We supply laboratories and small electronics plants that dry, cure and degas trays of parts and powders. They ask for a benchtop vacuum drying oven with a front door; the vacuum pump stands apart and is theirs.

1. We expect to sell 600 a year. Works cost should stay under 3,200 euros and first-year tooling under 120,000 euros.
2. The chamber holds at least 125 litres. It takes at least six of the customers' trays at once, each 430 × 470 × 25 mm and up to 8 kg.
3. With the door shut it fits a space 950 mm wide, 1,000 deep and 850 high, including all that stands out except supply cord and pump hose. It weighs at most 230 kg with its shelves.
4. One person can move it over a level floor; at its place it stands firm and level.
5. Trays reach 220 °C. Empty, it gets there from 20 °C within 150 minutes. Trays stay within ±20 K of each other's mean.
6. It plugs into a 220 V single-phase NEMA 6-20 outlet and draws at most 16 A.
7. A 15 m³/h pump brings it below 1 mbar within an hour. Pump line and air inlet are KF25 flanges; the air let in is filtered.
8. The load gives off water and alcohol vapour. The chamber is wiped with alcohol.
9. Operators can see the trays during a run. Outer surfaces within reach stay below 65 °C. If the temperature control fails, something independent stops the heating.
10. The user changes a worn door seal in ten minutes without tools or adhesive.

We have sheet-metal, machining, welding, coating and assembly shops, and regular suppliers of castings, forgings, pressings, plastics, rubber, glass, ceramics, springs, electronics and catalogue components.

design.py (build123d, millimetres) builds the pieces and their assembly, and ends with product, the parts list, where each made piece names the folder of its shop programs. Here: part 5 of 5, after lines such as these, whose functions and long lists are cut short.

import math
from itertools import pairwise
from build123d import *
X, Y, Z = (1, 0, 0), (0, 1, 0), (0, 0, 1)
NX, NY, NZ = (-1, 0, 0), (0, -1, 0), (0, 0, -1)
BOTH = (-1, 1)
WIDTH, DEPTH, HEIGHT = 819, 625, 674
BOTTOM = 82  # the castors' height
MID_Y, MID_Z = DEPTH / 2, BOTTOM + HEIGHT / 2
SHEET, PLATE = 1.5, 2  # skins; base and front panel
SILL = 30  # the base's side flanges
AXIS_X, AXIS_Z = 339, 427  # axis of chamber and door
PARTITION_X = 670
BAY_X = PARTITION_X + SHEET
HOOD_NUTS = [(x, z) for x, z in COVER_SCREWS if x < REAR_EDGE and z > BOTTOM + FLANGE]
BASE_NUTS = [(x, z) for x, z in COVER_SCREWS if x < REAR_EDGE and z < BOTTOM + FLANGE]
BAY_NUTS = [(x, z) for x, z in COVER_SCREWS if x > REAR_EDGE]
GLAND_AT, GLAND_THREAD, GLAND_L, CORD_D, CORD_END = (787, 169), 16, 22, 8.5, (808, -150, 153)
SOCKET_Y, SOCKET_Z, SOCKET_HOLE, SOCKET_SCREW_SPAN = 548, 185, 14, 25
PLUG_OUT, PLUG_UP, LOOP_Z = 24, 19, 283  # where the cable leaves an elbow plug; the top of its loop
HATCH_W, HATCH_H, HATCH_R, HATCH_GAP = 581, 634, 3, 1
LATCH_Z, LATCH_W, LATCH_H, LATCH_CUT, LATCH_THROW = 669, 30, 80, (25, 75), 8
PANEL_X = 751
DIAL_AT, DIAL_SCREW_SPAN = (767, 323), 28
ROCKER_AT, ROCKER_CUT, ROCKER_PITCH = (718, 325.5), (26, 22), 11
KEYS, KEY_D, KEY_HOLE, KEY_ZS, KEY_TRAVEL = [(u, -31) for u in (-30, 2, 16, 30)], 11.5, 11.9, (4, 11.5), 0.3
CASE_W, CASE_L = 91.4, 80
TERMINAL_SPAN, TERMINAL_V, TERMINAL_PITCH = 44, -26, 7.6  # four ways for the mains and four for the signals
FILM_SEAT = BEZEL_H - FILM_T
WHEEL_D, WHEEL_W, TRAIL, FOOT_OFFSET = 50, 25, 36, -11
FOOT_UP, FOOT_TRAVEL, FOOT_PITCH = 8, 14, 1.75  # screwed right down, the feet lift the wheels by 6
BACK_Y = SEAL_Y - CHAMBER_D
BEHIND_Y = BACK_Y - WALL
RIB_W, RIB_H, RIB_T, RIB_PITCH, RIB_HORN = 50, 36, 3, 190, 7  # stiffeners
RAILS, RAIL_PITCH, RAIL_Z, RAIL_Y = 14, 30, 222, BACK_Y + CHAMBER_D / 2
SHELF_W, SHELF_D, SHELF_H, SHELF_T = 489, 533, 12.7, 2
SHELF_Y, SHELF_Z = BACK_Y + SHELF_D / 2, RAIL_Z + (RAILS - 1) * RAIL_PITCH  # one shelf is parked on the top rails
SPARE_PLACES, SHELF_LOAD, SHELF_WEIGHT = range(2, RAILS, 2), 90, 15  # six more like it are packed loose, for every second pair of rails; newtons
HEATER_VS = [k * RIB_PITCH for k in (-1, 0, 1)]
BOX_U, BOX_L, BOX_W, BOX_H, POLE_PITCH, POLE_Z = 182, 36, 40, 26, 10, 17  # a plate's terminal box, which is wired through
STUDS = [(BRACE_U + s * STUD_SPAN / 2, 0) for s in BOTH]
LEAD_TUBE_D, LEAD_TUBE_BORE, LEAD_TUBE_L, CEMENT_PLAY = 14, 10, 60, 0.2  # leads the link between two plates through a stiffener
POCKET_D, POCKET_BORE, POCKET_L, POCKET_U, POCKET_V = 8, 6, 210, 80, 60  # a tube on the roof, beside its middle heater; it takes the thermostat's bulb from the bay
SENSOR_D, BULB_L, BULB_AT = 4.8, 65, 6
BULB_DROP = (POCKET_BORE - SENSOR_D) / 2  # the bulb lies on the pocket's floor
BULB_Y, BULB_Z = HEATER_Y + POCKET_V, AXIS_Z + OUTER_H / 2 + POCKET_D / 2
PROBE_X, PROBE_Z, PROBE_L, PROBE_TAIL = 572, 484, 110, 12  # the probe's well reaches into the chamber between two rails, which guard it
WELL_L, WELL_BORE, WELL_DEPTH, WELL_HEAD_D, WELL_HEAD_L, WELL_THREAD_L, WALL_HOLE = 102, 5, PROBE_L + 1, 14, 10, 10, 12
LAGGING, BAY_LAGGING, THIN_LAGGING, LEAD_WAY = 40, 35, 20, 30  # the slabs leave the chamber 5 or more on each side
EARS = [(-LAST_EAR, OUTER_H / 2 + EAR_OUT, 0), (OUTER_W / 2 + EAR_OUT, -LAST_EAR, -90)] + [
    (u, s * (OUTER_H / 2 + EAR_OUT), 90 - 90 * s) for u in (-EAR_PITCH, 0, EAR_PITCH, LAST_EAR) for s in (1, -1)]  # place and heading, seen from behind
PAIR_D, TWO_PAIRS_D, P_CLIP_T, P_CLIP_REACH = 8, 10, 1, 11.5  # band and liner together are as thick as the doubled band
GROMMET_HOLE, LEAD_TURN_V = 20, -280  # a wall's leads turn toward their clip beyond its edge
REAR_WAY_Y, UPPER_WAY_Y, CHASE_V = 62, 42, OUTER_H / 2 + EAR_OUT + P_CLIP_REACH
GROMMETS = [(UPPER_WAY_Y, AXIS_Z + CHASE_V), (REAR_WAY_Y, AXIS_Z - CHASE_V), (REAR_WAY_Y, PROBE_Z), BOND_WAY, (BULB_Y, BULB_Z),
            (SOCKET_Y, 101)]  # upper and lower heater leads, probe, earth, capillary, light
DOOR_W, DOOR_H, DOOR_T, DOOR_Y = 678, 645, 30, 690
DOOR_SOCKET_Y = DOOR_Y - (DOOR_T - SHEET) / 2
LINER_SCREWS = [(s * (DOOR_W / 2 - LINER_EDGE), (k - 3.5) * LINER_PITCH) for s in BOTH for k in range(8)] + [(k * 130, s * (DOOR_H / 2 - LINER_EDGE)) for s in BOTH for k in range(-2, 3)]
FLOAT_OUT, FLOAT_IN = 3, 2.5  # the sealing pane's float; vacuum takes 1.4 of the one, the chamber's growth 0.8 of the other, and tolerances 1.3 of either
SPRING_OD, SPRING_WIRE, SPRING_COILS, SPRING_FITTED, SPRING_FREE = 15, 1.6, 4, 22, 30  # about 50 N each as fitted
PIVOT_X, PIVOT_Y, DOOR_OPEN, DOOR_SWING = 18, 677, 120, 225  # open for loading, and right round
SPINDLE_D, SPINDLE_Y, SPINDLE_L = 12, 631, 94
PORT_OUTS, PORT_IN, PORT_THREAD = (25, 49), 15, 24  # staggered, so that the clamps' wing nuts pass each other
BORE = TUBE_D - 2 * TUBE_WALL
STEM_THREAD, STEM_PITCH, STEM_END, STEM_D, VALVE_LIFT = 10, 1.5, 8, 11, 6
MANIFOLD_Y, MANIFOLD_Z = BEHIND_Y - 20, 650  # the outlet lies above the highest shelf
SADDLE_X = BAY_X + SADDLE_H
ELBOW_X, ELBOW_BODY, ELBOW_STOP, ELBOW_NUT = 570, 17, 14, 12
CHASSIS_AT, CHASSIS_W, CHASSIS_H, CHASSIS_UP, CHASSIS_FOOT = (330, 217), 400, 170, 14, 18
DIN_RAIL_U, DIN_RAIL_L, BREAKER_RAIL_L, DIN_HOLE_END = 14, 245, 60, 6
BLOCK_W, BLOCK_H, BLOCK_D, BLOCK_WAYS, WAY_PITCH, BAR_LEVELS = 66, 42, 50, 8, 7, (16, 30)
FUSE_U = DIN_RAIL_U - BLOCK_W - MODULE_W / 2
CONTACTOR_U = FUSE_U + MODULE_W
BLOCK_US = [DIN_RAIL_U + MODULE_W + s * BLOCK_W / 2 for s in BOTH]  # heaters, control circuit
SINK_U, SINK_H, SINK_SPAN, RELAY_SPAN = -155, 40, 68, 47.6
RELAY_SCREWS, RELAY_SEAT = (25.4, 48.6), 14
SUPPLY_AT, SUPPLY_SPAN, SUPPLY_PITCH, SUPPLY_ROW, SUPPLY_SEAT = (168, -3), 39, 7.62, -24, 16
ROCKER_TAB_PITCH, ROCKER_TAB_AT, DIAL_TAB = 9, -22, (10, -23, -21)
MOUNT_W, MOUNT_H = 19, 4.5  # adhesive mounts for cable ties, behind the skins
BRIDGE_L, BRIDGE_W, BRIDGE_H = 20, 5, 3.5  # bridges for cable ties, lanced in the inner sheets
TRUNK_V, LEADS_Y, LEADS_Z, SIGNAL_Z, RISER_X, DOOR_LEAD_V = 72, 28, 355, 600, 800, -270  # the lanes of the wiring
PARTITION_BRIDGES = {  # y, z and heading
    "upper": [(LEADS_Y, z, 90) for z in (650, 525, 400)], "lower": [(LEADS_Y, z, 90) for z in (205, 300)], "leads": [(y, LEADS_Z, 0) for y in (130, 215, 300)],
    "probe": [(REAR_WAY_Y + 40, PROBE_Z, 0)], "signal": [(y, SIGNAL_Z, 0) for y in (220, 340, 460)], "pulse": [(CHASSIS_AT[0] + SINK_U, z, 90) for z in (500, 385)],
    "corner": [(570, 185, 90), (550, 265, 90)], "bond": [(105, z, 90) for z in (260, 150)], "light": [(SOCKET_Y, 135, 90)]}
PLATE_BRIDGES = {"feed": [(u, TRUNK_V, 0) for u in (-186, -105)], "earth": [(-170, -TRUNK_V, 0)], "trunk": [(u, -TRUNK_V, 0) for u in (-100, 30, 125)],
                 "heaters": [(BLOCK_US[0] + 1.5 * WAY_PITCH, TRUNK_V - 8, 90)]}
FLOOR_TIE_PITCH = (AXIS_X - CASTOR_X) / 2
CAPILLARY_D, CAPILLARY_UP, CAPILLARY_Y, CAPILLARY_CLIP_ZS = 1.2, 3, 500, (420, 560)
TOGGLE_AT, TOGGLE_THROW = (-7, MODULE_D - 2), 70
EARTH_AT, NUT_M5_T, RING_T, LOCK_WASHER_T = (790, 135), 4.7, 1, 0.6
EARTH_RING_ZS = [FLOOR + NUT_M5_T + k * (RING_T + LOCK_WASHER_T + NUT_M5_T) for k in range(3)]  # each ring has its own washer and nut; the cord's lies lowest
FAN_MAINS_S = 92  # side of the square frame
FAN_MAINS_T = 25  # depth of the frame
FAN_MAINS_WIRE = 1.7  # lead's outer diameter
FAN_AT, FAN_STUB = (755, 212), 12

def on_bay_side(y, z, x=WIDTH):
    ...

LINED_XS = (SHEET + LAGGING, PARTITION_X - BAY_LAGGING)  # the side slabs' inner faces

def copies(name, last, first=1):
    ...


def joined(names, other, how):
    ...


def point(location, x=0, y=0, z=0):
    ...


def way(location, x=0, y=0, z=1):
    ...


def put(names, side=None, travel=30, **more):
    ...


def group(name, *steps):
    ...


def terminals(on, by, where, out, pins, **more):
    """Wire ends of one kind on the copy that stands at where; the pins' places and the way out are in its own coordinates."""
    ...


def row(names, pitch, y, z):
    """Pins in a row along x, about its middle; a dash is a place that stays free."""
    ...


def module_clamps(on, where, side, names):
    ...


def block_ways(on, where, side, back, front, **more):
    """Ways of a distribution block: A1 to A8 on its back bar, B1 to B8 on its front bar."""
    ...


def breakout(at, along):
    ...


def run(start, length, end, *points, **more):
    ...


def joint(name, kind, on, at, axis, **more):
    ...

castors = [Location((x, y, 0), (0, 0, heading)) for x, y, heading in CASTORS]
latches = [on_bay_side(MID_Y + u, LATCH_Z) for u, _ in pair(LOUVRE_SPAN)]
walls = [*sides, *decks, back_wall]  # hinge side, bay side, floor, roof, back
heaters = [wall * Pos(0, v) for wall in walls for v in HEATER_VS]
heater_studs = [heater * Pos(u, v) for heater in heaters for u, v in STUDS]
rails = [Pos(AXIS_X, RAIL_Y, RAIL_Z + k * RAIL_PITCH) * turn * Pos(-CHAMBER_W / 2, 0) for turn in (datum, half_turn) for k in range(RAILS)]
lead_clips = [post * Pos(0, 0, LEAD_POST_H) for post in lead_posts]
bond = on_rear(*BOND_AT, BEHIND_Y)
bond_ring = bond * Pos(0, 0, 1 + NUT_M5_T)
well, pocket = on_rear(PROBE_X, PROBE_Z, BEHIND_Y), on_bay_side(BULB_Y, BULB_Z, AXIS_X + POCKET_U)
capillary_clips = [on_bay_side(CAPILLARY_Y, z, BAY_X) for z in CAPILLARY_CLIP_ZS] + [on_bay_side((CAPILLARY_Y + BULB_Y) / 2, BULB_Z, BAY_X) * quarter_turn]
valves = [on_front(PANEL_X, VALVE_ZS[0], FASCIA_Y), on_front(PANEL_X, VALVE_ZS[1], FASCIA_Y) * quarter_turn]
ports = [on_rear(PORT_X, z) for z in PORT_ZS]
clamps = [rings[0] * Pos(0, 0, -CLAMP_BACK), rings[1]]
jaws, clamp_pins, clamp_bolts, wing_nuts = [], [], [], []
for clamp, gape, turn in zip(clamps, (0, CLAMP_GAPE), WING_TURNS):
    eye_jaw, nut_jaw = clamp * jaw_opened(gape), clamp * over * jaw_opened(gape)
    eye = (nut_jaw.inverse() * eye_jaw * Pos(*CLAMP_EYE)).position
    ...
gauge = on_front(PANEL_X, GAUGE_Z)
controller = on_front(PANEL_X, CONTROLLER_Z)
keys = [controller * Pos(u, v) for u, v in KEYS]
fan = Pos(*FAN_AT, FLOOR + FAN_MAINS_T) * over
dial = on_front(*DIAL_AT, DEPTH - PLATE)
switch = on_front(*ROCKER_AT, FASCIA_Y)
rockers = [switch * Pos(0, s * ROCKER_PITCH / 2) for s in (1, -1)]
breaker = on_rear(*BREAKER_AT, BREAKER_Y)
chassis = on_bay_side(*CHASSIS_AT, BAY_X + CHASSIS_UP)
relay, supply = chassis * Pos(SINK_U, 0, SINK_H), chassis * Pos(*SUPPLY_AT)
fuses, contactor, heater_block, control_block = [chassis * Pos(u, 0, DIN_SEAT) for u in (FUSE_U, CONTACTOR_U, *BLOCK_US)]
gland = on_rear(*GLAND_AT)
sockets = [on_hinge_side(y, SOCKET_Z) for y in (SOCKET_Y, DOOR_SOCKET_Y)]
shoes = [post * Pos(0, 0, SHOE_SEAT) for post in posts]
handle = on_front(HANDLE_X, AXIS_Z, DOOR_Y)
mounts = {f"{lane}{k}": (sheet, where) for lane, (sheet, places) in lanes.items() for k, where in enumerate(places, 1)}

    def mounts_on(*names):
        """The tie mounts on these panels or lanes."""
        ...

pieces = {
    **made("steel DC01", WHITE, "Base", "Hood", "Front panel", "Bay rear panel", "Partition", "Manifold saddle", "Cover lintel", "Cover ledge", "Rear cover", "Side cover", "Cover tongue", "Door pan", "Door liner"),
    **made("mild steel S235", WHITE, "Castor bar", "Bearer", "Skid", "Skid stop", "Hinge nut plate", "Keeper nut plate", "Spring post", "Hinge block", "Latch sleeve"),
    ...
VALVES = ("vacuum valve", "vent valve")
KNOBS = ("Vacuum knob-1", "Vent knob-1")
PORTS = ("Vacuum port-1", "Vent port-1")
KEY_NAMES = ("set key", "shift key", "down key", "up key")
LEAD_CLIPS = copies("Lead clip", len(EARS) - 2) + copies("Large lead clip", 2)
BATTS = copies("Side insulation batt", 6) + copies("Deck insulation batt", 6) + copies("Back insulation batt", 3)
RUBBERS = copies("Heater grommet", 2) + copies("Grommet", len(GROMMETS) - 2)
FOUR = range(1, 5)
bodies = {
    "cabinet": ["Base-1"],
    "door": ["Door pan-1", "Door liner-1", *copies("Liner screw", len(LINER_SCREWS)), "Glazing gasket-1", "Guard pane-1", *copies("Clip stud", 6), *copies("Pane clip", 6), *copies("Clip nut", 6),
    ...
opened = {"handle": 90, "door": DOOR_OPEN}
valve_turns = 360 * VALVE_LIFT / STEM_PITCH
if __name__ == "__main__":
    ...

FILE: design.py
    joints = [
        # the latch holds the door only when it is shut; open, it rests anywhere on its upright pins
        joint("door", "hinge", "cabinet", (PIVOT_X, PIVOT_Y, AXIS_Z), Z, range=[0, DOOR_SWING], after={"handle": 90}, holds_by=["Latch pin-1", "Latch keeper-1"]),
        joint("handle", "hinge", "door", point(handle), Y, range=[0, 90], holds_by=["Friction washer-1", "Handle washer-1"]),
        joint("sealing pane", "slide", "door", point(shoes[0]), Y, range=[-FLOAT_OUT, FLOAT_IN]),
        *[joint(name, "screw", "cabinet", point(valve), Y, pitch=STEM_PITCH, range=[0, valve_turns]) for name, valve in zip(VALVES, valves)],
        joint("shelf", "slide", "cabinet", (AXIS_X, SHELF_Y, SHELF_Z), Y, range=[0, SHELF_D], after=opened, comes_out=True, lifts_off=True),
        joint("pump clamp", "hinge", "cabinet", point(clamps[0]), Y, slack=True),  # it hangs on the port until the pump's line is fitted
        joint("gauge pointer", "hinge", "cabinet", point(gauge, z=2), Y, range=[0, 270], holds_by="load"),
        joint("limit dial", "hinge", "cabinet", point(dial), NY, range=[0, 270], holds_by=["Thermostat spindle-1", "Thermostat-1"]),
        *[joint(name, "hinge", "cabinet", point(rocker, z=0.5), Z, range=[0, 20], holds_by=[f"Rocker-{k}", "Twin switch-1"]) for k, (name, rocker) in enumerate(zip(("power switch", "light switch"), rockers), 1)],
        joint("breaker", "hinge", "cabinet", point(breaker, 0, *TOGGLE_AT), X, range=[0, TOGGLE_THROW], holds_by=["Breaker toggle-1", "Breaker-1"]),
        joint("fan", "hinge", "cabinet", point(fan, z=FAN_MAINS_T / 2), Z),
        *[joint(name, "slide", "cabinet", point(key, z=FILM_SEAT), NY, range=[0, KEY_TRAVEL]) for name, key in zip(KEY_NAMES, keys)],
        *[joint(f"cover latch {k}", "slide", "cabinet", point(latch), NZ, range=[0, LATCH_THROW], holds_by=[f"Cover latch bolt-{k}", f"Cover latch-{k}"]) for k, latch in enumerate(latches, 1)],
    ]
    for k, castor in enumerate(castors, 1):
        joints += [
            joint(f"swivel {k}", "hinge", "cabinet", point(castor, z=70), Z),
            joint(f"wheel {k}", "hinge", f"swivel {k}", point(castor, TRAIL, 0, WHEEL_D / 2), way(castor, 0, 1, 0)),
            joint(f"thumbwheel {k}", "hinge", f"swivel {k}", point(castor, FOOT_OFFSET, 0, 60), Z, range=[0, round(360 * FOOT_TRAVEL / FOOT_PITCH)]),
            joint(f"foot {k}", "slide", f"swivel {k}", point(castor, FOOT_OFFSET, 0, 60), NZ, range=[0, FOOT_TRAVEL]),
        ]

    stops = [
        {"joint": "door", "at": DOOR_SWING, "between": ["Door pan-1", "Door buffer-1"]},
        *[{"joint": "handle", "at": at, "between": ["Turn pin-1", "Latch sleeve-1"]} for at in (0, 90)],
        {"joint": "sealing pane", "at": -FLOAT_OUT, "between": ["Pane shoe-1", "Shoulder screw-1"]},
        {"joint": "sealing pane", "at": FLOAT_IN, "between": ["Pane shoe-1", "Spring post-1"]},
        *[{"joint": name, "at": at, "between": [f"Valve stem-{k}", f"{piece}-{k}"]} for k, name in enumerate(VALVES, 1) for at, piece in ((0, "Valve seat"), (valve_turns, "Valve bonnet"))],
        {"joint": "shelf", "at": 0, "between": ["Shelf-1", "Chamber back-1"]},
    ]

    def wall_under(seat):
        return "Chamber back-1" if seat.position.Y < BACK_Y else "Chamber half-1" if seat.position.Z < AXIS_Z else "Chamber half-2"

    joins = [
        *joined(["Hood-1", "Front panel-1", "Bay rear panel-1", "Partition-1", *copies("Castor bar", 2), *copies("Bearer", 2)], "Base-1", "weld"),
        *joined(["Front panel-1", "Bay rear panel-1", "Partition-1", "Cover lintel-1", *copies("Cover ledge", 2)], "Hood-1", "weld"),
        *joined(["Hood-1", "Base-1"], "Hinge nut plate-1", "weld"),
        *joined(["Hinge nut plate-1", "Keeper nut plate-1", "Partition-1"], "Front panel-1", "weld"),
        *[[bearer, bar, "weld"] for bearer in copies("Bearer", 2) for bar in copies("Castor bar", 2)],
        *[[skid, under, "weld"] for skid in copies("Skid", 2) for under in ("Base-1", *copies("Bearer", 2))],
        *[[f"Skid stop-{k}", f"Skid-{k}", "weld"] for k in (1, 2)],
        *joined(["Bay rear panel-1", "Manifold saddle-1"], "Partition-1", "weld"),
        *joined(["Earth stud-1", *copies("Fan stud", 4), *copies("Stand nut", 2)], "Base-1", "press"),
        *joined(copies("Plate stud", 4), "Partition-1", "press"),
        *joined(copies("Manifold stud", 2), "Manifold saddle-1", "press"),
        *joined(copies("Hood nut", len(HOOD_NUTS)) + copies("Socket nut", 2), "Hood-1", "press"),
        *joined(copies("Gauge nut", 3), "Front panel-1", "press"),
        *joined(copies("Base nut", len(BASE_NUTS)), "Base-1", "press"),
        *joined(copies("Bay nut", len(BAY_NUTS)), "Bay rear panel-1", "press"),
        ["Lintel nut-1", "Cover lintel-1", "press"],
        *joined(RUBBERS, "Partition-1", "snap"),
        *joined(copies("Cover tongue", 2), "Side cover-1", "weld"),
        *joined(copies("Cover latch", 2), "Side cover-1", "snap"),
        *joined(["Fascia-1", "Valve tag-1"], "Front panel-1", "glue"),
        ["Heat tag-1", "Door pan-1", "glue"],
        ["Shock tag-1", "Side cover-1", "glue"],
        *joined(["Long tag-1", *copies("Short tag", 2)], "Bay rear panel-1", "glue"),
        # chamber: seams and well TIG welded from inside, stiffeners stitched, rails spot welded through the open front, studs by capacitor discharge
        ["Chamber half-1", "Chamber half-2", "weld"],
        *[[piece, half, "weld"] for piece in ("Chamber back-1", "Chamber rim-1", *copies("Side stiffener", 4)) for half in copies("Chamber half", 2)],
        *joined(copies("Cross stiffener", 2), "Chamber half-1", "weld"),
        *joined(copies("Cross stiffener", 4, 3), "Chamber half-2", "weld"),
        *joined([*copies("Cross stiffener", 6, 5), "Weld elbow-1", "Probe well-1"], "Chamber back-1", "weld"),
        *[[f"Side stiffener-{i}", f"Cross stiffener-{j}", "weld"] for hoop in ((1, 3), (2, 4)) for i in hoop for j in hoop],
        *joined(copies("Chamber foot", 2), "Cross stiffener-1", "weld"),
        *joined(copies("Chamber foot", 4, 3), "Cross stiffener-2", "weld"),
        *[[f"{name}-{k}", wall_under(seat), "weld"] for name, seats in (("Shelf rail", rails), ("Heater stud", heater_studs), ("Bond stud", [bond]))
          for k, seat in enumerate(seats, 1)],
        ["Thermostat bulb-1", "Bulb pocket-1", "rests"],  # it lies deep in its level pocket, and its capillary is clipped beside the grommet
        *[[f"Ceramic spacer-{k}", f"Chamber foot-{k}", "glue"] for k in FOUR],  # stove cement, which holds them until the bolts are in
        ["Bulb pocket-1", "Chamber half-2", "weld"],  # the roof has its own leads, and the probe sees the whole chamber, so no one open connection blinds both
        *[[f"Lead tube-{k}", rib, "glue"] for k, rib in enumerate(copies("Side stiffener", 4) + copies("Cross stiffener", 6), 1)],  # stove cement
        *[[f"Binding wire-{k % len(HEATER_VS) + 1}", name, "tie"] for k, name in enumerate(copies("Side insulation batt", 6))],  # it bears on their corners, and shuts the deck batts in
        *joined(["Hinge side insulation-1", "Top insulation-1"], "Hood-1", "glue"),  # silicate lagging adhesive, on the slabs' cold faces
        ["Bay side insulation-1", "Partition-1", "glue"],
        *[["Floor insulation-1", bearer, "rests"] for bearer in copies("Bearer", 2)],
        ["Back insulation-1", "Floor insulation-1", "rests"],
        ["Door gasket-1", "Chamber rim-1", "snap"],
        ["Rim tape-1", "Chamber rim-1", "glue"],  # stove cement
        # the ferrules are swaged on the tubes by their nuts, which can be undone; nut, ferrules and body are drawn as one
        *joined(["Weld elbow-1", "Tube connector-1"], "Chamber tube-1", "crimp"),
        *joined(["Tube connector-3", "Valve elbow-1"], "Branch tube-1", "crimp"),
        *joined(["Tube connector-2", "Valve elbow-2"], "Air tube-1", "crimp"),
        *joined(["Tube connector-4", "Tube connector-6"], "Vacuum tube-1", "crimp"),
        *joined(["Tube connector-5", "Tube connector-7"], "Vent tube-1", "crimp"),
        *joined(["Small connector-1", "Gauge connector-1"], "Gauge tube-1", "crimp"),
        *[[f"{piece}-{k}", f"{seat}-{k}", "press"] for k in (1, 2) for piece, seat in (("Valve seat", "Valve body"), ("Knob pin", "Valve stem"), ("Hinge bush", "Hinge block"))],
        ["Gauge window-1", "Gauge-1", "crimp"],
        *[[f"Clamp pin-{k}", f"Clamp half-{j}", "press"] for k, j in enumerate((1, 2, 1, 3, 4, 3), 1)],
        *[[half, flange, "clamp"] for half in copies("Clamp half", 4, 3) for flange in ("Vent port-1", "Filter flange-1")],
        # electrics
        ["Thermostat knob-1", "Thermostat spindle-1", "press"],
        *joined(["Controller face-1", "Controller display-1"], "Controller-1", "glue"),  # as the unit comes
        ["Controller clamp-1", "Controller-1", "snap"],
        ["Twin switch-1", "Front panel-1", "snap"],
        ["Breaker bezel-1", "Bay rear panel-1", "snap"],
        *joined(copies("Stand nut", 4, 3), "Breaker stand-1", "press"),
        *joined(copies("Device nut", 4), "Mounting plate-1", "press"),
        *joined(copies("End stop", 2), "Device rail-1", "clamp"),
        *[[f"Tie mount-{k}", sheet, "glue"] for k, (sheet, _) in enumerate(mounts.values(), 1)],
        *joined(copies("Capillary clip", 3), "Partition-1", "glue"),
        # door
        *joined([*copies("Spring post", 4), *copies("Hinge block", 2), "Latch sleeve-1"], "Door pan-1", "weld"),
        *joined(copies("Socket nut", 4, 3), "Door pan-1", "press"),
        *joined(copies("Clip stud", 6), "Door pan-1", "weld"),
        *joined(copies("Light board", 2), "Door pan-1", "glue"),  # heat-conducting silicone adhesive under the whole strip
        *[[f"Shoe pad-{k}", other, "glue"] for k in FOUR for other in (f"Pane shoe-{k}", "Sealing pane-1")],  # silicone adhesive
        *joined(["Door pan-1", "Guard pane-1"], "Glazing gasket-1", "glue"),  # adhesive on both faces
        *joined(["Hinge pin-1", "Stop pin-1"], "Lower hinge bracket-1", "weld"),
        *joined(["Hinge pin-2", "Stop pin-2"], "Upper hinge bracket-1", "weld"),
        *[[f"Door buffer-{k}", f"Stop pin-{k}", "press"] for k in (1, 2)],
        *joined(["Handle pin-1", "Turn pin-1", "Latch pin-1"], "Latch spindle-1", "press"),
    ]

    cabinet_steps = [
        put("Base-1"),
        put(copies("Base nut", len(BASE_NUTS)), Y, 5),
        put(copies("Castor bar", 2), Z), put(copies("Bearer", 2), Z), put(["Earth stud-1", *copies("Fan stud", 4), *copies("Stand nut", 2)], NZ, 40),
        group("saddle", put("Manifold saddle-1"), put(copies("Manifold stud", 2), NX, 45)),
        group("partition", put("Partition-1"), put(copies("Plate stud", 4), NX), put("@saddle", X)), put("@partition", Z),
        group("front panel", put("Front panel-1"), put(copies("Gauge nut", 3), NY, 5), put(["Hinge nut plate-1", "Keeper nut plate-1"], NY)), put("@front panel", Y),
        group("bay rear panel", put("Bay rear panel-1"), put(copies("Bay nut", len(BAY_NUTS)), Y, 5)), put("@bay rear panel", NY),
        group("lintel", put("Cover lintel-1"), put("Lintel nut-1", NX, 5)),
        group("hood", put("Hood-1"), put(copies("Hood nut", len(HOOD_NUTS)), Y, 5), put(copies("Socket nut", 2), X, 5), put("@lintel", NX), put(copies("Cover ledge", 2), NX)), put("@hood", Z, HEIGHT),
    ]
    for k in (1, 2):  # the skids are welded last, in a jig that takes their slots from the front panel's face
        cabinet_steps += [group(f"skid {k}", put(f"Skid-{k}"), put(f"Skid stop-{k}", Z)), put(f"@skid {k}", path=[[0, 0, 30], [0, -DEPTH, 0]])]
    for k in FOUR:
        cabinet_steps.append(put([f"Castor {piece}-{k}" for piece in ("plate", "body", "wheel", "thumbwheel", "foot")], NZ))
    cabinet_steps += [
        *[put(copies("Castor bolt", 16)[k::4], path=[[0, 0, -12.2], [30 * i, 30 * j, 0]]) for k, (i, j) in enumerate((i, j) for i in BOTH for j in BOTH)],
        put("Data plate-1", NX), put(copies("Plate rivet", 4), NX),
        put("Light socket-1", NX), put(copies("Socket screw", 2), NX),
        put(["Fascia-1", "Valve tag-1"], Y), put(["Long tag-1", *copies("Short tag", 2)], NY),
        put(RUBBERS, X),
        put(mounts_on("entry", "floor", "exit"), path=[[0, 0, 60], [0, -DEPTH, 0]]),
        put(mounts_on("Front panel-1"), NY), put(mounts_on("cord"), Z), put(copies("Capillary clip", 3), X),
    ]

    def on_wall(name, k, a_heater=1):
        """The copies on the k-th wall, of which each heater has so many."""
        count = a_heater * len(HEATER_VS)
        return copies(name, count * k, count * (k - 1) + 1)

    weldment = [
        put("Chamber half-1"), put("Chamber half-2", Z),
        put("Chamber back-1", NY), put("Weld elbow-1", NY, 60), put("Probe well-1", NY, WELL_DEPTH),
        put(copies("Shelf rail", RAILS), X), put(copies("Shelf rail", 2 * RAILS, RAILS + 1), NX),
        put("Chamber rim-1", Y), put("Bulb pocket-1", Z),
        put(copies("Cross stiffener", 2), NZ), put(copies("Cross stiffener", 4, 3), Z), put(copies("Cross stiffener", 6, 5), NY),
        put(copies("Side stiffener", 2), NX), put(copies("Side stiffener", 4, 3), X), put(copies("Chamber foot", 4), NZ),
        *[put(on_wall("Heater stud", k, len(STUDS)), way(wall)) for k, wall in enumerate(walls, 1)], put("Bond stud-1", NY),
    ]
    heater_steps = []
    for k, wall in enumerate(walls, 1):
        heater_steps += [
            put(copies("Lead tube", 2 * k, 2 * k - 1), path=[way(wall, 0, -LEAD_TUBE_L, 0), way(wall, z=40)]),
            *[put(names, way(wall), 40) for names in (on_wall("Heating plate", k) + on_wall("Heater terminal", k), on_wall("Heater brace", k), on_wall("Heater nut", k, len(STUDS)))],
        ]
    heater_steps += [put(names, NY, 40) for names in (copies("Lead spacer", len(EARS)), LEAD_CLIPS, copies("Lead bolt", len(EARS)), "Bond nut-1")]
    heater_steps += [put(BATTS[3 * k:3 * k + 3], way(wall), 40) for k, wall in enumerate(walls)]
    heater_steps += [put(copies("Binding wire", len(HEATER_VS)), in_place="tied"), put("Temperature probe-1", NY, PROBE_L + 5)]
    chamber_steps = [
        *[put(name, path=[[0, 0, 20], [-s * LAGGING, 0, 0], [0, -DEPTH, 0]], turn={"at": [x, MID_Y, BOTTOM + SILL], "axis": [0, -s, 0], "angle": 35})
          for s, x, name in zip(BOTH, LINED_XS, ("Hinge side insulation-1", "Bay side insulation-1"))],
        put("Top insulation-1", path=[[0, 0, -30], [0, -DEPTH, 0]]), put("Floor insulation-1", path=[[0, 0, 30], [0, -DEPTH, 0]]),
        # hung by its roof's stiffeners, the chamber is set on a lift table level with the skids, and pushed along them on its spacers to the stops; a drift brings the fixed foot over its slot
        group("chamber", *weldment, *heater_steps, put(copies("Ceramic spacer", 4), NZ)), put("@chamber", NY, DOOR_Y),
        put(copies("Chamber washer", 4), NZ), put(copies("Chamber bolt", 4), NZ, 55),
        put("Thermostat bulb-1", X, WIDTH - AXIS_X - POCKET_U),
        put(["Thermostat-1", "Thermostat spindle-1"], path=[[0, -55, 0], [85, 0, 0]]), put(copies("Thermostat screw", 2), Y), put("Thermostat knob-1", Y),
    ]

    vacuum_steps = []

    for k, (name, knob, valve) in enumerate(zip(VALVES, KNOBS, valves), 1):
        vacuum_steps += [
            group(name, put(f"Valve body-{k}"), put(f"Valve seat-{k}", Y, 90), put(f"Valve elbow-{k}", way(valve, *Y)), put(f"Tube connector-{k + 3}", NY)),
            put(f"@{name}", path=[[0, -60, 0], [100, 0, 0]]), put(f"Valve ring nut-{k}", Y),
            group(f"stem {k}", put(f"Valve stem-{k}"), put(f"Stem seal-{k}", Y, 60)), put(f"@stem {k}", Y, 90),
            put(f"Valve bonnet-{k}", Y, 50), put(knob, Y), put(f"Knob pin-{k}", way(valve, *X)),
        ]
    vacuum_steps += [
        group("manifold", put("Manifold-1"), put("Tube connector-1", NX), put("Chamber tube-1", NX), put("Tube connector-2", Z), put("Tube connector-3", NZ), put("Small connector-1", Y),
              put("Branch tube-1", NZ)),
        put("@manifold", X, 240), put(copies("Manifold nut", 2), X, 130),  # the branch's nuts stay slack until both its ends are home
        put("Gauge tube-1", path=[[0, 18, 0], [10, 0, 0], [0, -10, 0], [140, 0, 0]]),
        group("gauge", put(["Gauge-1", "Gauge dial-1", "Gauge pointer-1", "Gauge window-1"]), put("Gauge washer-1", NY), put("Gauge connector-1", NY)),
        put("@gauge", Y, 70), put(copies("Gauge screw", 3), Y),
        *[put(name, path=[[0, -17, 0], [30, 0, 0], [0, 32, 0], [60, 0, 0]]) for name in ("Vent tube-1", "Vacuum tube-1")],
        put(copies("Port nut", 2), path=[[0, 5, 0], [35, 0, 0], [0, 40, 0], [60, 0, 0]]),
    ]
    for k, name in enumerate(PORTS, 1):
        vacuum_steps += [group(f"port {k}", put(name), put(f"Tube connector-{k + 5}", Y)), put(f"@port {k}", NY, 45)]
    vacuum_steps += [put("Air tube-1", path=[[0, 0, 16], [20, 0, 0], [0, 0, -45], [100, 0, 0]])]

    electric_steps = [
        group("mounting plate", put("Mounting plate-1"), put(copies("Device nut", 4), NX), put("Device rail-1", X), put(copies("Device screw", 2), X),
              *[put(name, Y, DIN_RAIL_L) for name in ("End stop-1", "Control fuse-1", "Contactor-1", *copies("Distribution block", 2), "End stop-2")],
              put(["Heat sink-1", "Light supply-1"], X),
              put(copies("Device screw", 4, 3), X, 50), put(copies("Supply screw", 2), NX), put("Solid state relay-1", X), put(copies("Device screw", 6, 5), X)),
        put("@mounting plate", X, 160), put(copies("Plate nut", 4), X, 160),
        put(["Fan frame-1", "Fan rotor-1", "Fan leads-1"], path=[[0, 0, 38], [120, 0, 0]]),
        *[put(copies(piece, 4)[k::2], path=[[0, 0, 7], [0, 15 * s, 0], [0, 0, 30], [120, 0, 0]]) for piece in ("Fan washer", "Fan nut") for k, s in enumerate(BOTH)],
        put(["Twin switch-1", *copies("Rocker", 2)], Y, 35),
        put(["Controller-1", "Controller face-1", "Controller display-1", *copies("Controller key", len(KEYS))], Y, 90), put("Controller clamp-1", path=[[0, -85, 0], [130, 0, 0]]),
        put(mounts_on("panel"), path=[[0, 0, -10], [60, 0, 0]]),
        put("Cord gland-1", NY), put("Gland nut-1", path=[[0, 40, 0], [60, 0, 0]]),
        *[put(name, path=[[0, 0, 35], [50, 0, 0]]) for name in ("Earth nut-1", *[name for k in (1, 2, 3) for name in (f"Earth washer-{k}", f"Earth nut-{k + 1}")])],
        put("Earth washer-4", NY, 100), put("Bond nut-2", NY, 100),
        # the breaker is wired in the hatch, with its clamp screws toward the fitter, and only then turned to the rear and screwed down from above; it comes out the same way
        group("breaker", put("Breaker stand-1"), put(copies("Stand nut", 4, 3), Y, 5), put("Breaker rail-1", NY), put(copies("Stand screw", 4, 3), NY), put(["Breaker-1", "Breaker toggle-1"], X, 60)),
        put("@breaker", path=[[0, 45, 0], [0, 0, 40], [120, 0, 0]]), put(copies("Stand screw", 2), path=[[0, 0, 60], [120, 0, 0]]), put("Breaker bezel-1", NY),
    ]

    door_steps = [
        put("Rim tape-1", Y), put("Door gasket-1", Y), put("Shelf-1", Y, DEPTH),
        group("lower hinge", put("Lower hinge bracket-1"), put(["Hinge pin-1", "Stop pin-1"], Z), put("Door buffer-1", Z)), put("@lower hinge", Y), put(copies("Hinge bolt", 2), Y),
        group("sealing pane", put("Sealing pane-1"), *[put(copies(piece, last, last - 1), side) for last, side in ((2, Z), (4, NZ)) for piece in ("Shoe pad", "Pane shoe")]),
        group("handle", put("Latch spindle-1"), put("Handle-1", Y, 40), put("Handle pin-1", X), *[put(name, NY, SPINDLE_L) for name in ("Handle collar-1", "Friction washer-1", "Handle washer-1")]),
        group("door", put("Door pan-1"), put(copies("Socket nut", 4, 3), X, 5), put("Hinge block-1", path=[[30, 0, 30], [0, -40, 0]]), put("Hinge block-2", path=[[30, 0, -30], [0, -40, 0]]),
              put(["Latch sleeve-1", *copies("Spring post", 4), *copies("Clip stud", 6)], NY, 40), put("Hinge bush-1", NZ), put("Hinge bush-2", Z),
              *[put(names, NY, 40) for names in ("Glazing gasket-1", "Guard pane-1", copies("Pane clip", 6), copies("Clip nut", 6), copies("Light board", 2))],
              put(mounts_on("Door pan-1"), NY), put("Light socket-2", NX), put(copies("Socket screw", 4, 3), NX),
              *[put(names, NY, 40) for names in ("Door liner-1", copies("Liner screw", len(LINER_SCREWS)), copies("Pane spring", 4), "@sealing pane", copies("Shoulder screw", 4))],
              put("@handle", Y, 70), put(["Turn pin-1", "Latch pin-1"], NZ), put("Latch keeper-1", NY, turn={"at": point(handle), "axis": Y, "angle": 90})),
        put("@door", turn={"at": [PIVOT_X, PIVOT_Y, AXIS_Z], "axis": Z, "angle": 90}, path=[[0, 0, 25], [0, 80, 0]]),
        put(copies("Keeper screw", 2), path=[[0, 14, 0], [45, 0, 0], [0, 120, 0]]),  # the keeper takes its place from the latch
        group("upper hinge", put("Upper hinge bracket-1"), put(["Hinge pin-2", "Stop pin-2"], NZ), put("Door buffer-2", NZ)), put("@upper hinge", Z, 60), put(copies("Hinge bolt", 4, 3), path=[[0, 15, 0], [-70, 0, 0]]),
        put(copies("Light plug", 2), NX), put("Heat tag-1", Y),
    ]

    closing_steps = [
        put("Back insulation-1", NY, 60), put("Rear cover-1", NY), put(copies("Cover washer", 2), NY), put(copies("Cover screw", 24), NY),
        group("side cover", put("Side cover-1"), put(copies("Cover tongue", 2), NX), put("Shock tag-1", X)),
        put("@side cover", turn={"at": [WIDTH - SHEET, MID_Y, MID_Z - HATCH_H / 2], "axis": Y, "angle": 1}, path=[[0.15, 0, 9], [30, 0, 0]]),
        put("Cover washer-3", X), put("Cover screw-25", X),
        *[put([f"Cover latch-{k}", f"Cover latch bolt-{k}"], X, turn={"at": point(latch, 0, LATCH_H / 2), "axis": NY, "angle": 90}) for k, latch in enumerate(latches, 1)],
        *[put([f"Centring ring-{k}", f"Centring ring seal-{k}"], NY) for k in (1, 2)],
        put(["Filter flange-1", "Filter bowl-1", "Filter gasket-1", "Filter element-1", "Filter cap-1"], NY),
    ]
    for k, clamp in enumerate(clamps, 1):
        closing_steps += [
            put(f"Clamp half-{2 * k}", way(jaws[2 * k - 1], 0, -1, 0), turn={"at": point(clamp), "axis": NY, "angle": 180}),
            put(f"Clamp half-{2 * k - 1}", way(clamp, 0, 1, 0)), put(f"Clamp link-{k}", way(clamp, -1, 0, 0)),
            group(f"eye bolt {k}", put(f"Clamp bolt-{k}"), put(f"Clamp wing nut-{k}", way(clamp_bolts[k - 1]))),
            put(f"@eye bolt {k}", path=[way(jaws[2 * k - 1], 11, 0, 0), way(clamp, 40, 30, 0)]), put(copies("Clamp pin", 3 * k, 3 * k - 2), NY if k == 1 else Y, 17),
        ]

    def ties(lane, bundle, **more):
        """Ties round a bundle on the bridges or mounts of a lane."""
        seats = [(f"Tie mount-{k}", where * Pos(0, 0, MOUNT_H)) for k, (name, (_, where)) in enumerate(mounts.items(), 1) if name[:-1] == lane]
        for sheet, face, bridges in (("Partition-1", on_bay_side(0, 0, BAY_X), PARTITION_BRIDGES), ("Mounting plate-1", chassis, PLATE_BRIDGES)):
            seats += [(sheet, face * Location((u, v, BRIDGE_H), (0, 0, heading))) for u, v, heading in bridges.get(lane, ())]
        return {f"{lane}{k}": {"tie": on, "at": point(seat, z=bundle / 2), "along": way(seat, *X), **more} for k, (on, seat) in enumerate(seats, 1)}

    def clipped(k, d=PAIR_D):
        return {"by": LEAD_CLIPS[k - 1], "at": point(lead_clips[k - 1], 0, P_CLIP_REACH, P_CLIP_T + d / 2), "along": way(lead_clips[k - 1], *X)}

    def plate_poles(k, side):
        return terminals(f"Heater terminal-{k}", "ferrule", heaters[k - 1] * Pos(BOX_U, 0), (0, side, 0), row("1 2", POLE_PITCH, side * (BOX_W / 2 - 5), POLE_Z))

    def earth_ring(k, out):
        return {"on": "Earth stud-1", "by": "ring M5", "at": [*EARTH_AT, EARTH_RING_ZS[k]], "out": out, "row": Z}

    def relay_screws(side, names):
        return terminals("Solid state relay-1", "fork M4", relay, (0, side, 0), row(names, RELAY_SCREWS[0], side * RELAY_SCREWS[1] / 2, RELAY_SEAT), row=X)

    def supply_screws(names, **more):
        return terminals("Light supply-1", "fork M3", supply, NY, row(names, SUPPLY_PITCH, SUPPLY_ROW, SUPPLY_SEAT), row=X, **more)

    def controller_ways(side, names):
        return terminals("Controller-1", "ferrule", controller * Pos(side * TERMINAL_SPAN / 2, 0), NZ, row(names, TERMINAL_PITCH, TERMINAL_V, 5 - CASE_L))

    def socket_cups(k):
        return terminals(f"Light socket-{k}", "solder", sockets[k - 1], NZ, row("1 2", 4, 0, -7))

    def through(k, x=BAY_X):
        return [x, *GROMMETS[k - 1]]

    def on_trunk(u, side=-1):
        return breakout(point(chassis, u, side * TRUNK_V, 10), Y)

    BRAID, WRAP, SLEEVE, TWISTED = [{"cover": cover} for cover in ("white braid", "white spiral", "sleeve", "twisted")]
    ON_CHAMBER, IN_BAY = {"after": "Bond nut-1"}, {"after": "@mounting plate"}
    BROWN, BLUE, EARTH, RED, LIGHT_BLUE = "2.5 mm2 brown", "2.5 mm2 blue", "2.5 mm2 green-yellow", "0.75 mm2 red", "0.75 mm2 blue"
    HEATER_LEAD, WALL_AMPS, HEATER_AMPS, MAINS_AMPS, LIGHT_AMPS = "2.5 mm2 mica glass 450 C white", 2.7, 13.6, 14, 0.3
    CONTROL_AMPS = round(MAINS_AMPS - HEATER_AMPS, 1)
    POLES, PLATES = (("H1", 1, "B"), ("H2", 2, "A")), len(HEATER_VS)  # net, pole of a plate and bar of the block; plates on a wall
    LOW_VOLTS = (("+12V", "1", "red"), ("0V", "2", "black"))
    lagging_x, relay_y = PARTITION_X - LAGGING / 2, CHASSIS_AT[0] + SINK_U

    harnesses = [
        {"name": "Mains cord", "after": "Earth nut-1",  # should the cord slip in its gland, the live cores are taut after 75 and 100, the earth only after 160
         "ends": {"wall": {"by": "open", "at": list(CORD_END), "out": [-0.2, 0.97, 0.15]},  # goes on to a moulded NEMA 6-20P plug
                  "jacket": {"by": "strip", "at": point(gland, z=-35), "along": Y},
                  "l1": module_clamps("Breaker-1", breaker, -1, "1 -"), "l2": module_clamps("Breaker-1", breaker, -1, "- 3"), "pe": earth_ring(0, NY)},
         "holds": {"gland": {"by": "Cord gland-1", "at": point(gland, z=7), "along": Y}, **ties("cord", 4)},
         "runs": [run("wall", 147, "gland"), run("gland", 42, "jacket"), run("jacket", 150, "l1", (785, 62, 140), (765, 60, 97), (738, 50, 97)),
                  run("jacket", 115, "l2", (780, 50, 145), (768, 46, 106)), run("jacket", 250, "cord1", (797, 62, 215), (803, 100, 205), (803, 75, 150), (800, 55, 105)), run("cord1", 36, "pe")],
         "cables": [{"kind": "3x2.5 cable", "d": CORD_D, "from": "wall", "to": "jacket",
                     "cores": [["L1", "1", "1", "brown", MAINS_AMPS], ["L2", "2", "2", "blue", MAINS_AMPS], ["PE", "3", "3", "green-yellow", 0]]}],
         "wires": [["L1", "jacket.1", "l1.1", BROWN, MAINS_AMPS], ["L2", "jacket.2", "l2.3", BLUE, MAINS_AMPS], ["PE", "jacket.3", "pe.1", EARTH]]},

        {"name": "Power feed", "after": "@mounting plate",  # twin ferrules at the contactor
         "ends": {"breaker": module_clamps("Breaker-1", breaker, 1, "2 4"), "fuses": module_clamps("Control fuse-1", fuses, 1, "1 3"),
                  "contactor": module_clamps("Contactor-1", contactor, 1, "- 1 3 -")},
         "holds": {**ties("feed", 6.5), "fork": on_trunk(FUSE_U, 1)},
         "runs": [run("breaker", 200, "feed1"), run("feed1", 81.5, "feed2"), run("feed2", 35.5, "fork"), run("fork", 42, "fuses"), run("fork", 58, "contactor")],
         "wires": [["L1A", "breaker.2", "contactor.1", BROWN, MAINS_AMPS], ["L2A", "breaker.4", "contactor.3", BLUE, MAINS_AMPS],
                   ["L1A", "contactor.1", "fuses.1", BROWN, CONTROL_AMPS], ["L2A", "contactor.3", "fuses.3", BLUE, CONTROL_AMPS]]},

        {"name": "Bay harness", "after": "Earth nut-3",
         "ends": {"pe": earth_ring(2, (-0.8, 0.6, 0)), "relay": relay_screws(-1, "1 2"), "fuses": module_clamps("Control fuse-1", fuses, -1, "2 4"),
                  "contactor": module_clamps("Contactor-1", contactor, -1, "A1 2 4 A2"),
                  "heaters": block_ways("Distribution block-1", heater_block, -1, [1], [1]),
                  "control": block_ways("Distribution block-2", control_block, -1, range(1, 8), range(3, 8)),
                  "supply": supply_screws("L N PE - -"),
                  "fan": terminals("Fan leads-1", "lead", fan, NY, row("1 2", FAN_MAINS_WIRE, -FAN_MAINS_S / 2 - FAN_STUB, FAN_MAINS_WIRE / 2)),
                  "rockers": terminals("Twin switch-1", "spade 4.8", switch, NZ, {**row("1 2 3", ROCKER_TAB_PITCH, ROCKER_PITCH / 2, ROCKER_TAB_AT),
                                                                                 **row("4 5 6", ROCKER_TAB_PITCH, -ROCKER_PITCH / 2, ROCKER_TAB_AT)}),
                  "thermostat": terminals("Thermostat-1", "spade 6.3", dial, NY, row("1 2", 2 * DIAL_TAB[0], *DIAL_TAB[1:])),
                  "controller": controller_ways(-1, "L N NO COM")},
         "holds": {**ties("earth", 4), **ties("trunk", 11), **ties("corner", 10), **ties("riser", 7.5), **ties("panel", 7),
                   "y1": on_trunk(FUSE_U), "y2": on_trunk(CONTACTOR_U), "y3": on_trunk(BLOCK_US[0] - 3 * WAY_PITCH), "y4": on_trunk(BLOCK_US[1]), "y5": on_trunk(SUPPLY_AT[0] - SUPPLY_PITCH),
                   "y6": breakout((BAY_X + 10, 568, 218), Z), "y7": breakout((DIAL_AT[0] - 5, 614, 227), X)},
         "runs": [run("pe", 115, "earth1", (735, 140, 125)), run("earth1", 70.5, "trunk1"), run("relay", 94, "trunk1"), run("trunk1", 30.5, "y1"), run("y1", 42, "fuses"),
                  run("y1", 36.5, "y2"), run("y2", 42, "contactor"), run("y2", 30.5, "y3"), run("y3", 57, "heaters"), run("y3", 34.5, "trunk2"),
                  run("trunk2", 53.5, "y4"), run("y4", 60, "control"), run("y4", 42.5, "trunk3"), run("trunk3", 36, "y5"), run("y5", 39, "supply"),
                  run("y5", 105, "corner1", **WRAP), run("corner1", 33.5, "y6", **WRAP), run("y6", 53, "corner2"), run("fan", 135, "trunk2"),
                  run("corner2", 100, "rockers"), run("y6", 75, "riser1", **WRAP), run("riser1", 32.5, "y7", **WRAP), run("y7", 70, "thermostat"),
                  run("y7", 70, "riser2", **WRAP), run("riser2", 116, "riser3", **WRAP), run("riser3", 116, "riser4", **WRAP), run("riser4", 75, "panel1", **WRAP),
                  run("panel1", 100, "controller", (PANEL_X + TERMINAL_SPAN / 2, 510, 552))],
         "wires": [["L1B", "contactor.2", "relay.1", BROWN, HEATER_AMPS], ["H1", "relay.2", "heaters.B1", BROWN, HEATER_AMPS], ["H2", "contactor.4", "heaters.A1", BLUE, HEATER_AMPS],
                   ["F1", "fuses.2", "rockers.1", RED, CONTROL_AMPS], ["C1", "rockers.2", "control.B3", RED, CONTROL_AMPS], ["C2", "fuses.4", "control.A1", LIGHT_BLUE, CONTROL_AMPS],
                   ["C1", "control.B4", "controller.L", RED, 0.03], ["C1", "control.B5", "controller.COM", RED, 0.05], ["C2", "control.A7", "controller.N", LIGHT_BLUE, 0.03],
                   ["C1", "control.B6", "rockers.4", RED, 0.2], ["C1", "control.B7", "fan.1", RED, 0.07],
                   *[["C2", f"control.A{k}", to, LIGHT_BLUE, amps] for k, (to, amps) in enumerate(
                       (("contactor.A2", 0.05), ("rockers.3", 0.01), ("rockers.6", 0.01), ("fan.2", 0.07), ("supply.N", 0.2)), 2)],
                   ["NO", "controller.NO", "thermostat.1", RED, 0.05], ["COIL", "thermostat.2", "contactor.A1", RED, 0.05],
                   ["LIGHT", "rockers.5", "supply.L", RED, 0.2], ["PE", "pe.1", "supply.PE", EARTH]]},

        {"name": "Heater leads", **ON_CHAMBER,  # nickel-plated strands and bare nickel ferrules; hinge side and roof leave by the upper grommet, the other walls by the lower
         "ends": {**{f"wall{k + 1}": plate_poles(PLATES * k + 1, -1) for k in range(len(walls))}, "block": block_ways("Distribution block-1", heater_block, 1, range(4, 9), range(4, 9), **IN_BAY)},
         "holds": {**{f"c{k}": clipped(k) for k in range(1, 9)}, **{f"c{k}": clipped(k, TWO_PAIRS_D) for k in (9, 10)}, "y": breakout(through(2, lagging_x - 15), X),
                   **ties("upper", 9, **IN_BAY), **ties("lower", 11, **IN_BAY), **ties("leads", 14, **IN_BAY), **ties("heaters", 15, **IN_BAY)},
         "runs": [*[run(f"wall{k}", length, f"c{clip}", point(wall, BOX_U + 3, LEAD_TURN_V, POLE_Z), **BRAID)
                    for k, (wall, length, clip) in enumerate(zip(walls, (205, 130, 135, 130, 130), (1, 2, 4, 9, 10)), 1)],
                  *[run(f"c{k}", math.dist(EARS[k - 1], EARS[k + 1]) + 0.5, f"c{k + 2}", **BRAID) for k in (1, *range(3, 9))], run("c10", 68, "y", **BRAID), run("c2", 60, "y", **BRAID),
                  run("c9", 185, "upper1", (LINED_XS[1], REAR_WAY_Y, GROMMETS[0][1]), through(1)), *[run(a, 125.5, b) for a, b in pairwise(ties("upper", 9))],
                  run("upper3", 122, "leads1", (BAY_X + 5, MANIFOLD_Y, LEADS_Z + 10)),
                  run("y", 120, "lower1", through(2)), run("lower1", 95.5, "lower2"), run("lower2", 132, "leads1", (BAY_X + 5, MANIFOLD_Y, LEADS_Z - 8)),
                  *[run(a, 85.5, b) for a, b in pairwise(ties("leads", 14))], run("leads3", 114, "heaters1", point(chassis, BLOCK_US[0], CHASSIS_H / 2 + 20, 10)), run("heaters1", 48, "block")],
         "wires": [[net, f"wall{k + 1}.{pole}", f"block.{bar}{k + 4}", HEATER_LEAD, WALL_AMPS] for k in range(len(walls)) for net, pole, bar in POLES]},

        *[{"name": f"Heater link {k} to {k + 1}", **ON_CHAMBER, "ends": {"from": plate_poles(k, 1), "to": plate_poles(k + 1, -1)}, "runs": [run("from", RIB_PITCH - BOX_W + 1.5, "to")],
           "wires": [[net, f"from.{pole}", f"to.{pole}", HEATER_LEAD, round(WALL_AMPS * (1 - k % PLATES / PLATES), 1)] for net, pole, _ in POLES]}
          for k in range(len(heaters)) if k % PLATES],

        {"name": "Chamber bond", "after": "Earth nut-2",
         "ends": {"chamber": {"on": "Bond stud-1", "by": "ring M5", "at": point(bond_ring), "out": X, "row": NY}, "pe": {**earth_ring(1, NX), "fitted_in_place": True}},
         "holds": ties("bond", 4),
         "runs": [run("chamber", 140, "bond1", through(4, lagging_x), through(4)), run("bond1", 110.5, "bond2"), run("bond2", 145, "pe", (700, 128, 105))],
         "wires": [["PE", "pe.1", "chamber.1", "2.5 mm2 mica glass 450 C green-yellow"]]},

        {"name": "Signal leads", "after": "Controller clamp-1",  # the probe's pair is type K extension wire
         "ends": {"probe": terminals("Temperature probe-1", "lead", well, Z, row("P M", 1.2, 0, WELL_HEAD_L + PROBE_TAIL)), "relay": relay_screws(1, "4 3"),
                  "controller": controller_ways(1, "4 3 2 1")},
         "holds": {**ties("probe", 3), **ties("signal", 4), **ties("pulse", 3.5)},
         "runs": [run("probe", 160, "probe1", through(3, lagging_x), through(3), **TWISTED), run("probe1", 185, "signal1", **TWISTED),
                  run("signal1", 120.5, "signal2", **SLEEVE), run("signal2", 120.5, "signal3", **SLEEVE), run("signal3", 122, "controller"),
                  run("signal1", 123, "pulse1", **TWISTED), run("pulse1", 115.5, "pulse2", **TWISTED), run("pulse2", 150, "relay", (700, relay_y, LEADS_Z), **TWISTED)],
         "wires": [["TC+", "probe.P", "controller.2", "0.22 mm2 glass 400 C green", 0], ["TC-", "probe.M", "controller.1", "0.22 mm2 glass 400 C white", 0],
                   ["SSR+", "controller.4", "relay.3", "0.5 mm2 orange", 0.02], ["SSR-", "controller.3", "relay.4", "0.5 mm2 grey", 0.02]]},

        {"name": "Light feed", "after": "Capillary clip-3",
         "ends": {"supply": supply_screws("- - - 2 1", **IN_BAY), "socket": socket_cups(1)},
         "holds": {**ties("light", 4.5), **ties("entry", 4.5), **ties("floor", 4.5), **ties("exit", 4.5)},
         "runs": [run("supply", 75, "light1", **SLEEVE), run("light1", 85, "entry1", through(6), **SLEEVE),
                  *[run(a, FLOOR_TIE_PITCH + 0.5, b, **SLEEVE) for a, b in pairwise(("entry1", "floor1", "floor2", "floor3", "exit1"))],
                  run("exit1", 130, "socket", (30, SOCKET_Y, 110), (34, SOCKET_Y, 170), **SLEEVE)],
         "wires": [[net, f"supply.{pole}", f"socket.{pole}", f"0.5 mm2 silicone {colour}", LIGHT_AMPS] for net, pole, colour in LOW_VOLTS]},

        {"name": "Door loop",
         "ends": {end: {"on": f"Light socket-{k}", "drawn": f"Light plug-{k}", "by": "GX16 3", "at": point(socket, 0, PLUG_UP, PLUG_OUT), "out": Z}
                  for k, (end, socket) in enumerate(zip(("cabinet", "door"), sockets), 1)},
         "runs": [run("cabinet", 228, "door", (-PLUG_OUT / 2, (SOCKET_Y + DOOR_SOCKET_Y) / 2, LOOP_Z))],
         "cables": [{"kind": "2x0.5 cable", "d": 5, "from": "cabinet", "to": "door", "cores": [[net, pole, pole, colour, LIGHT_AMPS] for net, pole, colour in LOW_VOLTS]}]},

        {"name": "Door lights", "after": "Socket screw-4",
         "ends": {"socket": socket_cups(2), **{f"board{k}": {"board": f"Light board-{k}", "ref": "J1", "out": NZ} for k in (1, 2)}},
         "holds": ties("door", 3),
         "runs": [run("socket", 60, "door1"), run("door1", 85, "board1"), *[run(a, 121, b) for a, b in pairwise(ties("door", 3))], run("door5", 100, "board2")],
         "wires": [[net, f"socket.{pole}", f"board{k}.{pole}", f"AWG24 silicone {colour}", LIGHT_AMPS / 2] for k in (1, 2) for net, pole, colour in LOW_VOLTS]},
    ]

    product = {
        "name": "Benchtop vacuum drying oven",
        "yearly": 600,
        "pieces": pieces,
        "bodies": bodies,
        "joins": joins,
        "joints": joints,
        "stops": stops,
        "couples": [{"follows": f"foot {k}", "drive": f"thumbwheel {k}", "ratio": FOOT_PITCH / 360, "between": [f"Castor foot-{k}", f"Castor thumbwheel-{k}"], "unit": True} for k in FOUR],
        "bends": [["Door gasket-1", "Sealing pane-1"]],
        "springs": [{"copy": f"Pane spring-{k}", "from": ["door", point(shoe, z=-SPRING_FITTED)], "to": ["sealing pane", point(shoe)]} for k, shoe in enumerate(shoes, 1)],
        # Supplies: 220 V, 14 A from the cord through the two-pole 20 A breaker; a 220 V, 0.4 A control circuit behind two 2 A fuses and the power rocker;
        # 12 V, 0.3 A from the light supply; 12 V, 0.03 A from the controller for the relay.
        # Heaters, 15 x 200 W in parallel, 600 W a wall: Power feed, contactor, solid state relay, first distribution block, Heater leads to a wall's first plate, Heater links to its other two.
        # Contactor coil: Bay harness, in series with the controller's limit relay and the thermostat, so that either cuts both poles of the heaters.
        # The limit relay drops out on over-temperature, on a broken probe or when the controller fails; the first two also sound its buzzer.
        # Fan, 12 W: Bay harness, from the second distribution block; it runs while the power rocker is on.
        # Probe, and the controller's 12 V pulses to the relay: Signal leads, which keep to their own lanes. Thermostat bulb: the capillary below.
        # Light boards, 2 x 1.8 W: light rocker, light supply, Light feed under the chamber, Door loop, Door lights.
        # Earth: cord to the stud in the base; from there the Chamber bond, and a wire of the Bay harness to the light supply and its plate; the fan and the covers by serrated washers.
        # The heaters' sheaths are clamped bare on the earthed chamber.
        # The door holds only 12 V and has no earth wire.
        "cables": [{"d": CAPILLARY_D, "finish": "copper", "through": [
            ["cabinet", point(dial, z=-30), NY], ["cabinet", [SADDLE_X, CAPILLARY_Y + 20, DIAL_AT[1] + 20], NX],
            *[["cabinet", point(clip, z=CAPILLARY_UP), way(clip, *Y)] for clip in capillary_clips], ["cabinet", [BAY_X + 15, BULB_Y + 10, BULB_Z], NY],
            ["cabinet", through(5), NX], ["cabinet", point(pocket, z=POCKET_L), NX], ["cabinet", point(pocket, y=-BULB_DROP, z=BULB_AT + BULB_L), NX]]}],
        "harnesses": harnesses,
        "drives": [{"joint": "fan", "by": ["Fan frame-1", "Fan rotor-1"], "rated": 0.006, "peak": 0.008, "speed": 15000, "brake": False}],  # all else is worked by hand; the pump stands apart
        "tools": [{"on": "Shelf-1", "at": [AXIS_X, SHELF_Y, SHELF_Z + SHELF_T], "payload_kg": 9}],
        "carries": [{"on": ["Shelf-1"], "newtons": SHELF_LOAD}, *[{"on": [f"Shelf rail-{k}", f"Shelf rail-{RAILS + k}"], "newtons": SHELF_LOAD + SHELF_WEIGHT} for k in SPARE_PLACES]],
        "order": cabinet_steps + chamber_steps + vacuum_steps + electric_steps + door_steps + closing_steps,
        "show": [
            {"move": {"handle": 90}, "seconds": 0.5},
            {"move": {"door": DOOR_OPEN, "sealing pane": -FLOAT_OUT}, "seconds": 1.2},
            {"move": {"shelf": 240}, "seconds": 0.7},
            {"move": {"shelf": 0}, "seconds": 0.7},
            {"move": {"door": 0, "sealing pane": 0}, "seconds": 1.2},
            {"move": {"handle": 0}, "seconds": 0.5},
            {"move": {"power switch": 20, "light switch": 20, "limit dial": 220}, "seconds": 0.5},
            {"light": True, "seconds": 0.3},
            {"move": {"set key": KEY_TRAVEL, "fan": 360}, "seconds": 0.2},
            {"move": {"set key": 0, "fan": 720}, "seconds": 0.2},
            {"move": {"vacuum valve": valve_turns, "gauge pointer": 268, "fan": 2880}, "seconds": 1.2},
            {"move": {"vacuum valve": 0, "fan": 4140}, "seconds": 0.7},
            {"move": {"vent valve": valve_turns, "gauge pointer": 0, "fan": 6300}, "seconds": 1.2},
        ],
        "spec": {
            "grams": 186000,
            "size": [None, None, 762],
            "volts": 220, "watts": 3000, "mbar": 0.67, "range_c": [20, 250],
            "hot": {name: 400 for name in copies("Heating plate", len(heaters))},
            "vacuum": [*copies("Chamber half", 2), "Chamber back-1", "Chamber rim-1", "Sealing pane-1", "Manifold-1", *copies("Valve body", 2), *PORTS],
            "flows": [{"of": "air", "bar": 1, "in": point(port, z=out - 12), "out": [ELBOW_X, BEHIND_Y, MANIFOLD_Z], "open": {name: valve_turns}, "shut": {name: 0}, "bore": BORE}
                      for name, port, out in zip(VALVES, ports, PORT_OUTS)],
            "mates": [[name, "KF25 flange", point(port, z=out), NY] for name, port, out in zip(PORTS, ports, PORT_OUTS)],
        },
    }
